**Background**

Molecular biology labs incubate closed 1.5 ml microtubes in small unstirred water baths that heat from below. Loose floats drift and tip the tubes. We need a rack that is loaded on the bench, lowered into the bath by hand and lifted out hot.

**Goals**

- Hold at least 55 closed tubes, put in and taken out singly from above.
- Keep every tube within 5 degrees of upright, with water reaching it all round. The user sets the water level to cover the samples; caps stay dry.
- Drain when lifted out.
- A later pattern will carry long test tubes that stand on their tips. It should reuse most of this rack.

**Constraints**

- Tube: body 10.8 mm diameter, rim 13 mm diameter by 1.2 mm, length 39 to 40.6 mm, the last 18 mm tapered. The cap with hinge and tab covers 20 x 13.2 mm. A full tube weighs 2.5 g.
- The smallest bath has a flat tray of 281 x 131 mm, 132 mm below the rim. With the rack centred, leave at least 8 mm of water on every side.
- The rack stays below the rim, but gloved hands must find the top of the hand-holds within 40 mm of it.
- Loaded mass: 1.1 kg at most.
- Some users will press a cap shut in the rack. A 50 N push on any one tube may leave no more than 0.2 mm of permanent set.
- Standing water up to 100 °C; autoclave at 121 °C; detergent and 70% ethanol.
- Volume: 1,000 a year. Factory cost aim: 40 euros.
- The maker is a small sheet-metal shop with one welder. The volume will not pay for moulds or dedicated press dies.

## Design

**What the bath and the tube fix**

The loads are small. Sixty-odd full tubes weigh about 1.6 N, and at the mass limit each hand lifts about 5.4 N. The case that matters is the 50 N push on one tube. After that come heat, standing water and the room on the tray.

I start with the tube pattern. A cap is 20 mm long over hinge and tab and 13.2 mm wide, so I point the hinges across the rack and use 22 mm between rows and 19 mm between columns. That leaves 5.8 mm between caps along a row for fingertips. Four rows of 13 give 52 tubes, which is too few. Six rows need about 134 mm of width, more than the tray has. Five rows of 13 give 65 in a rack 254 x 112 mm. A fourteenth column would make it 273 mm long and leave only 4 mm of water at each end.

**Steel sheet, and how thin**

Polypropylene would bear the heat, but it floats and needs a mould that this volume will not pay for. Aluminium suffers in alkaline detergent. Stainless steel suits the shop and the autoclave. I take 304 over 316 because of the 40 euro aim, which means that salt and bleach must be kept away; the buyer has yet to agree to that.

A grid of welded wire is the other open construction. To hold a tube as closely as a round hole does, each needs its own pair of wires both ways: 26 by 10 wires, or 260 crossings at each level. With one welder that loses to punched sheet.

**Keeping a tube upright**

The tube hangs by its rim in an 11.5 mm hole, which passes the 10.8 mm body with 0.7 mm of play and stops the rim. One thin sheet cannot keep it upright once water starts to lift it. A solid steel block 18 mm deep could, but it would weigh about 3 kg. Two thin shelves do the same job: a top shelf that carries the rims, and a guide shelf 17 mm lower. From the top face of one to the underside of the other is 18 mm, so the lean is 0.7/18, or 2.2 degrees. If the holes are 0.3 mm out of line it is 1.0/18, or 3.2 degrees.

The guide must meet the straight part of the body. On the shortest tube the taper starts 1.8 mm below the guide's underside, so a guide 3 mm lower would sit in the taper.

**The push on the top shelf**

Both shelves are shallow inverted trays with long edges folded down 10 mm. Taken as a beam on 252 mm, 50 N at the middle gives 50 x 252/4 = 3,150 N·mm. Through a column of holes the folded section has a second moment of about 540 mm⁴, so the fold's lower edge sees 3,150 x 8.2/540 = 48 MPa. A flat deck of the same sheet would see about 240 MPa, above the roughly 210 MPa yield of 304.

Bending across the deck is worse. Along the middle row only 7.5 mm of every 19 mm is steel. If the push spreads over a length equal to the 110 mm width, 43 mm of steel carries 50 x 110/4 = 1,375 N·mm. That is 190 MPa in 1.0 mm sheet and 132 MPa in 1.2 mm. The spread is my assumption, the stress peaks at the hole edges and at 100 °C the yield falls to about 160 MPa, so I use 1.2 mm for the top shelf. The guide shelf only steadies tubes and stays at 1.0 mm. One gauge of 1.5 mm for the shelves and ends would bring the 132 MPa down to about 85, but the loaded rack would then weigh about 1.23 kg. If the 1.2 mm shelf fails its test, the top shelf alone can go to 1.5 mm, at about 1.02 kg loaded.

**Ends, grips and feet**

Folding the ends down from the top shelf would save joints, but the same sheet would not also rise above the deck for hand-holds. I use two separate end plates of 1 mm sheet. The bottom edge bends in 13 mm as the foot. The top 8 mm leans in 20 degrees as a grip, giving fingertips 2.7 mm to hook under. The top edge is 101.5 mm above the tray, 30.5 mm below the rim. The deck is at 78.5 mm, which leaves 13 mm between the caps and the grip's bend for fingertips. The longest tube's tip still hangs 36 mm above the floor.

The end plates carry no features for the shelves, so the long-tube pattern can put its shelves at other heights.

**A floor that lets water through**

The later pattern needs a floor, and in this one it ties the feet together. A third punched shelf would be only about a quarter open. Expanded mesh with 6.7 x 3.9 mm diamonds is about 70% open and is bought cut to size. Its cut strands are sharp, so each long edge goes into a rail of 0.8 mm strip folded double. The rail also gives a flat surface to join to the feet.

**Making it without dies**

End plates are laser cut and bent twice on the press brake, with inside radii of one thickness, then tumbled. Shelves are turret punched, since 65 equal round holes suit one standard punch, then bent four times and brushed. Both levels use the same punches and hole pattern, which saves setting and keeps the holes in line. Slots 2 mm wide free each end tab from the long folds. Rails are laser-cut strip, hemmed open and pressed shut on the mesh between flat dies.

The shelf tabs are 14 mm deep, so a 13 mm electrode centred 5 mm from the tab's edge clears the deck and its bend. Three spot welds hold each tab. The rails take six spots each through the mesh. No electrode reaches a rail's lower leg at the foot, so each end is TIG welded from below, with a plug through a 4 mm hole and a short fillet round the foot's corner. The fillet is 0.8 mm high, within the foot's 1 mm, so the rack still stands flat. Electropolishing after welding removes the heat tint and passivates the steel.

**Order of assembly**

1. Lay the top shelf upside down on pins through its corner holes, clamp the end plates to it against square stops and weld. Going first, it leaves room for the electrode at each tab.
2. Bring in the guide shelf from the side, near the feet, and lower it along the pins. It is 0.3 mm shorter than the gap so that it enters; the electrodes close the 0.15 mm at each end.
3. Push the rails over the mesh, press them shut and spot weld.
4. Slide the floor in, clamp it to the feet, TIG weld and dress the plugs flush.
5. Electropolish, rinse, dry, and check rocking and tube fit.

**Check against the brief**

- At least 55 tubes, handled singly from above: met, 65, with 5.8 mm between caps along a row. The grip's edge leaves only 2.7 mm beside the caps of the end columns, but the other 11 columns hold 55.
- Within 5 degrees: met while the rim rests on the shelf, 2.2 degrees, or 3.2 with holes 0.3 mm out of line; missed by a light tube afloat among full ones.
- Caps dry: met with the water below the deck, 78.5 mm above the tray.
- 8 mm of water on every side: met, 9.5 mm at the sides and 13.5 mm at the ends.
- Water all round each tube: open by layout, with 8.2 mm between bodies along a row and 11.2 mm across; evenness of temperature to be tested.
- Below the rim, hand-holds within 40 mm of it: met, 30.5 mm below.
- Loaded mass of 1.1 kg: met, 0.96 kg.
- 50 N push with at most 0.2 mm of set: to be tested at mid-shelf, cold and at 100 °C.
- Heat, autoclave, detergent and ethanol: met by 304 throughout, but only in water low in chloride. The buyer must say what the baths hold; if chloride is high, the steel must change to 316.
- Draining: to be tested. Corners and rail ends are open, but the lap joints will hold a film of water.
- Reuse for long tubes: met, five of seven pieces carry over; the floor's strength under them is to be tested.
- 40 euros: not costed. Grade 304, one hole tool for both shelves, no dedicated dies and the shared pieces serve it.

Weak spots:

- Only gravity holds a tube. With 0.2 ml inside it weighs about 1.2 g and floats once water stands about 63 mm above the tray, so the level must follow the samples. At 75 mm, to cover full tubes, it rises 12 mm, its taper enters the guide and it can lean about 8 degrees. If the buyer mixes fills, the rack needs a hold-down over the caps, which isn't in the model yet.
- Rim and cap stand only 2.1 mm above the deck, enough for fingertips but too little for a plain gripper.
- Salt or bleach left in the lap joints will pit them.

design.py (build123d, millimetres) builds the pieces and their assembly, and ends with product, the parts list, where each made piece names the folder of its shop programs. Its other words: bodies: what moves as one, the first standing still; joins: how the copies of a body hold; joints: a tree, each at 0 in the pose drawn; loose: taken away before the rest moves; stops: copies that meet at the end of a range; order: each copy with the way it comes from, and how far; show: about six seconds of the product at work; set: formed after fitting; tube: a soft hose that may be pinched shut; prop: only held or worked on; carries: the load of its use; yearly: how many are made in a year; spec: the ratings, loads, sizes and flows of such a product.

FILE: design.py
"""Stainless steel water bath rack for 65 microtubes of 1.5 ml."""
from math import cos, hypot, radians, sin

from build123d import *


STEEL = "stainless steel 304"
LENGTH, WIDTH = 254, 112
SHEET = 1  # end plates and guide shelf; inside bend radii are one thickness
TOP_SHEET = 1.2
SPAN = 249  # length of the folds and the floor; it ends 0.5 short of the ledges' bends

# End plate
WALL_H = 94  # to the grip's bend
GRIP, GRIP_ANGLE = 8, 20  # leans inward
LEDGE = 13  # the foot, which carries the floor
CORNER_R = 6
PLUG_D = 4  # plug weld hole under each rail's end, concentric with the ledge's corner

# Shelves
SHELF_L = LENGTH - 2 * SHEET  # over the top shelf's tabs, which space the end plates
GUIDE_PLAY = 0.3  # lets the guide shelf in between the welded plates; the electrodes draw its tabs up
GUIDE_L = SHELF_L - GUIDE_PLAY
SHELF_TOP, SHELF_STEP = 78.5, 17
FOLD = 10
TAB, TAB_W = 14, 103  # weld tab, folded down at each end; a 13 electrode clears the deck
TAB_CHAMFER = 5  # keeps the tab's corners behind the folds
RELIEF = 2  # slot between tab and fold
HOLE_D = 11.5  # tube 1.5 hole: passes the body of 10.8, stops the rim of 13
COLUMNS, ROWS = 13, 5
PITCH_X, PITCH_Y = 19, 22

RAIL_SHEET, RAIL_W = 0.8, 10
MESH_T = 0.8  # over the knuckles; the twisted strands are drawn flat
NOSE_R = MESH_T / 2 + RAIL_SHEET  # the annealed strip is hemmed flat on the mesh
MESH_W = WIDTH - 2 * NOSE_R  # ends where each hem's nose begins
MESH_COLUMNS, MESH_ROWS, STRAND = 37, 28, 0.5  # diamonds of about 6.7 x 3.9

TUBE_D, TUBE_L, TUBE_WALL = 10.8, 39, 0.9
CONE_L, TIP_D = 18, 3.6
RIM_D, RIM_H = 13, 1.2
CAP_L, CAP_T, HINGE_W = 20, 0.9, 5  # cap, hinge and tab are one flat lid on the tube
TUBE_X, TUBE_Y = PITCH_X * (1 - (COLUMNS - 1) / 2), PITCH_Y * (ROWS - 1) / 2


def make_end_plate():
    """Origin under the middle of the outer face; ledge and grip point to +x."""
    lean = radians(GRIP_ANGLE)
    grip_tip = (GRIP * sin(lean), WALL_H + GRIP * cos(lean))
    with BuildPart() as plate:
        with BuildSketch(Plane.XZ):
            with BuildLine():
                FilletPolyline((LEDGE, 0), (0, 0), (0, WALL_H), grip_tip, radius=2 * SHEET)
                offset(amount=SHEET, side=Side.RIGHT)
            make_face()
        extrude(amount=WIDTH / 2, both=True)
        cut_edges = plate.edges().filter_by(GeomType.LINE).filter_by(lambda e: abs(e.length - SHEET) < 0.01)
        fillet(cut_edges, CORNER_R)
        with Locations((LEDGE - CORNER_R, 0, SHEET)), GridLocations(0, WIDTH - 2 * CORNER_R, 1, 2):
            Hole(PLUG_D / 2, depth=SHEET)
    return plate.part


def channel(plane, width, depth, sheet):
    """Section of a sheet with both edges folded down."""
    with BuildSketch(plane) as section:
        with BuildLine():
            FilletPolyline((-width / 2, -depth), (-width / 2, 0), (width / 2, 0), (width / 2, -depth), radius=2 * sheet)
            offset(amount=sheet, side=Side.RIGHT)
        make_face()
    return section.sketch


def tray(length, sheet):
    """Perforated deck with long folds and end tabs. Origin at the middle of the top face."""
    folds, tabs = channel(Plane.YZ, WIDTH, FOLD, sheet), channel(Plane.XZ, length, TAB, sheet)
    bend_out = 2 * sheet
    with BuildPart() as shelf:
        extrude(folds, SPAN / 2, both=True)
        # Notches for the tabs, with a round-ended relief at each corner
        with BuildSketch():
            with GridLocations(length, 0, 2, 1):
                Rectangle(2 * bend_out, TAB_W + 2 * RELIEF)
            with GridLocations(length - 2 * bend_out, TAB_W + RELIEF, 2, 2):
                Circle(RELIEF / 2)
        extrude(amount=-sheet, mode=Mode.SUBTRACT)
        extrude(tabs, TAB_W / 2, both=True)
        chamfer(shelf.edges().filter_by(Axis.X).group_by(Axis.Z)[0], TAB_CHAMFER)
        with GridLocations(PITCH_X, PITCH_Y, COLUMNS, ROWS):
            Hole(HOLE_D / 2)
    return shelf.part


def make_shelf():
    """The top shelf, on which the tubes hang by their rims."""
    return tray(SHELF_L, TOP_SHEET)


def make_guide_shelf():
    """The lower shelf, which only keeps the tubes upright."""
    return tray(GUIDE_L, SHEET)


def hem(nose_r, lip):
    """The rail's strip, folded double. Origin under the middle of the nose; it opens to +y."""
    with BuildPart() as rail:
        with BuildSketch(Plane.YZ):
            with BuildLine():
                Line((RAIL_W, 0), (nose_r, 0))
                nose = CenterArc((nose_r, nose_r), nose_r, 270, -180)
                PolarLine(nose @ 1, lip, 0)
                offset(amount=RAIL_SHEET, side=Side.RIGHT)
            make_face()
        extrude(amount=SPAN / 2, both=True)
    return rail.part


def make_floor_rail():
    """Pressed shut over the mesh's edge."""
    return hem(NOSE_R, RAIL_W - NOSE_R)


def make_floor_mesh():
    """Expanded metal, bought cut to size. Origin at the middle of the underside."""
    long_way, short_way = SPAN / MESH_COLUMNS, MESH_W / MESH_ROWS
    opening = 1 - STRAND * hypot(1 / long_way, 1 / short_way)
    a, b = opening * long_way / 2, opening * short_way / 2
    with BuildSketch() as column:
        Rectangle(long_way, MESH_W)
        for extra in (0, 1):  # whole diamonds down the middle, staggered halves at both sides
            with GridLocations(long_way, short_way, 1 + extra, MESH_ROWS + extra):
                Polygon((a, 0), (0, b), (-a, 0), (0, -b), mode=Mode.SUBTRACT)
    with BuildPart() as mesh:
        with BuildSketch():
            with GridLocations(long_way, 0, MESH_COLUMNS, 1):
                add(column.sketch)
        extrude(amount=MESH_T, clean=False)
    return mesh.part


def make_microtube():
    """Origin under the rim, which rests on the top shelf; hinge and tab lie along y."""
    r, tip_r, tip = TUBE_D / 2, TIP_D / 2, RIM_H - TUBE_L
    with BuildPart() as tube:
        with BuildSketch(Plane.XZ):
            Polygon((0, tip), (tip_r, tip), (r, tip + CONE_L), (r, 0), (RIM_D / 2, 0), (RIM_D / 2, RIM_H),
                    (r - TUBE_WALL, RIM_H), (r - TUBE_WALL, tip + CONE_L), (tip_r - TUBE_WALL, tip + TUBE_WALL),
                    (0, tip + TUBE_WALL), align=None)
        revolve(axis=Axis.Z)
        with BuildSketch(Plane.XY.offset(RIM_H)):
            Circle(RIM_D / 2)
            SlotOverall(CAP_L, HINGE_W, rotation=90)
        extrude(amount=CAP_T)
    return tube.part


if __name__ == "__main__":
    end_plate, rail, mesh = make_end_plate(), make_floor_rail(), make_floor_mesh()
    assembly = Compound(children=[
        Location((-LENGTH / 2, 0, 0)) * end_plate,  # End plate-1
        Location((LENGTH / 2, 0, 0), (0, 0, 180)) * end_plate,  # End plate-2
        Location((0, 0, SHELF_TOP)) * make_shelf(),  # Shelf-1
        Location((0, 0, SHELF_TOP - SHELF_STEP)) * make_guide_shelf(),  # Guide shelf-1
        Location((0, -WIDTH / 2, SHEET)) * rail,  # Floor rail-1
        Location((0, WIDTH / 2, SHEET), (0, 0, 180)) * rail,  # Floor rail-2
        Location((0, 0, SHEET + RAIL_SHEET)) * mesh,  # Floor mesh-1
        Location((TUBE_X, TUBE_Y, SHELF_TOP)) * make_microtube(),  # Microtube-1
    ])

GRAMS, TUBE_GRAMS = 795, 2.5  # the rack with its one tube (955 with all 65); a full tube
HAND_LOAD, TUBE_WEIGHT = GRAMS / 2 * 9.81e-3, TUBE_GRAMS * 9.81e-3
TUBE_LIFT, BATH_DEPTH = 45, 132  # until the tip clears the shelf; from the bath's tray to its rim
CAP_PUSH = 50  # newtons, if a cap is pressed shut in the rack
TUBE_TOP, GRIP_AT = [TUBE_X, TUBE_Y, SHELF_TOP + RIM_H], [-LENGTH / 2, 0, WALL_H]
ENDS, SHELVES, RAILS = ["End plate-1", "End plate-2"], ["Shelf-1", "Guide shelf-1"], ["Floor rail-1", "Floor rail-2"]
TUBE_ACT = {"joint": "tube", "grip": "Microtube-1", "at": TUBE_TOP, "hold": "Shelf-1", "source": "worked",
            "by": [["Microtube-1", name] for name in SHELVES]}
# One hand at each end plate, each with half the weight; the water's lift, up to 0.4 N a hand, is left out
RACK_ACT = {"mate": "water bath", "grip": "End plate-1", "at": GRIP_AT, "hold": "End plate-2", "by": ["weight"],
            "source": "worked"}

product = {
    "name": "Water bath rack for 1.5 ml microtubes",
    "yearly": 1000,
    "pieces": {
        "End plate": {"folder": "end_plate", "material": STEEL, "finish": "polished stainless steel"},
        "Shelf": {"folder": "shelf", "material": STEEL, "finish": "polished stainless steel"},
        "Guide shelf": {"folder": "guide_shelf", "material": STEEL, "finish": "polished stainless steel"},
        "Floor rail": {"folder": "floor_rail", "material": STEEL, "finish": "polished stainless steel", "set": True},
        "Floor mesh": {"bought": "expanded metal mesh 6.7 x 3.9 x 0.5", "material": STEEL, "finish": "stainless steel"},
        "Microtube": {"bought": "microtube 1.5 ml", "material": "PP medical", "finish": "clear", "grams": TUBE_GRAMS,
                      "prop": True},
    },
    "bodies": {"rack": ENDS, "tube": ["Microtube-1"]},
    # Spot welds: three through each tab, with a flat electrode on the show face, and six along each hem
    # TIG welds from below, on the bare lower leg at each rail's end: a plug in the ledge's hole, dressed flush,
    # and a 0.8 fillet, 9 long, round the ledge's corner
    "joins": [[name, end, "weld"] for name in SHELVES + RAILS for end in ENDS]
    + [[name, "Floor mesh-1", "weld"] for name in RAILS],
    "joints": [{"name": "tube", "type": "slide", "on": "rack", "moves": "tube", "at": TUBE_TOP, "axis": [0, 0, 1],
                "range": [0, TUBE_LIFT], "loose": True}],
    "stops": [{"joint": "tube", "at": 0, "between": ["Microtube-1", "Shelf-1"]}],
    # Welded upside down in a fixture: pins through the corner holes line the shelves up, rests under the decks set
    # their heights, and square stops hold the end plates. The top shelf is first, so that the electrode reaches each tab.
    # The guide shelf enters near the ledges and goes along the pins with its round bends leading.
    "order": [
        {"put": ["Shelf-1"]},
        {"put": ["End plate-1"], "from": [-1, 0, 0], "travel": 30},
        {"put": ["End plate-2"], "from": [1, 0, 0], "travel": 30},
        {"put": ["Guide shelf-1"], "path": [[0, 0, -2 * SHELF_STEP], [0, -WIDTH - 10, 0]]},
        {"group": "floor", "steps": [
            {"put": ["Floor mesh-1"]},
            {"put": ["Floor rail-1"], "from": [0, -1, 0], "travel": 2 * RAIL_W},
            {"put": ["Floor rail-2"], "from": [0, 1, 0], "travel": 2 * RAIL_W}]},
        {"put": ["@floor"], "from": [0, -1, 0], "travel": WIDTH + 10},
        {"put": ["Microtube-1"], "from": [0, 0, 1], "travel": TUBE_LIFT},
    ],
    "show": [{"move": {"tube": TUBE_LIFT}, "seconds": 3}, {"move": {"tube": 0}, "seconds": 3}],
    "carries": [{"on": ["Shelf-1"], "newtons": CAP_PUSH}],
    "spec": {
        "size": [LENGTH, WIDTH, 101.5], "grams": GRAMS,
        "mates": [["Shelf-1", "tube 1.5 hole"]],
        "wetted": ENDS + SHELVES + RAILS + ["Floor mesh-1"],
        "meets": ["water", "ethanol", "autoclave"], "range_c": [0, 121],
        "loads": [{"on": "Shelf-1", "newtons": CAP_PUSH, "way": [0, 0, -1], "at": [PITCH_X / 2, 0, SHELF_TOP]}],
        "acts": [
            {"act": "tube into hole", **TUBE_ACT, "from": TUBE_LIFT, "to": 0,
             "curve": [[TUBE_LIFT, -TUBE_WEIGHT], [0, -TUBE_WEIGHT]]},
            {"act": "lower into bath", **RACK_ACT, "from": BATH_DEPTH, "to": 0,
             "curve": [[BATH_DEPTH, -HAND_LOAD], [1, -HAND_LOAD], [0, 0]]},
            {"act": "lift", **RACK_ACT, "from": 0, "to": BATH_DEPTH,
             "curve": [[0, 0], [1, HAND_LOAD], [BATH_DEPTH, HAND_LOAD]]},
            {"act": "tube from hole", **TUBE_ACT, "from": 0, "to": TUBE_LIFT,
             "curve": [[0, TUBE_WEIGHT], [TUBE_LIFT, TUBE_WEIGHT]]},
        ],
    },
}
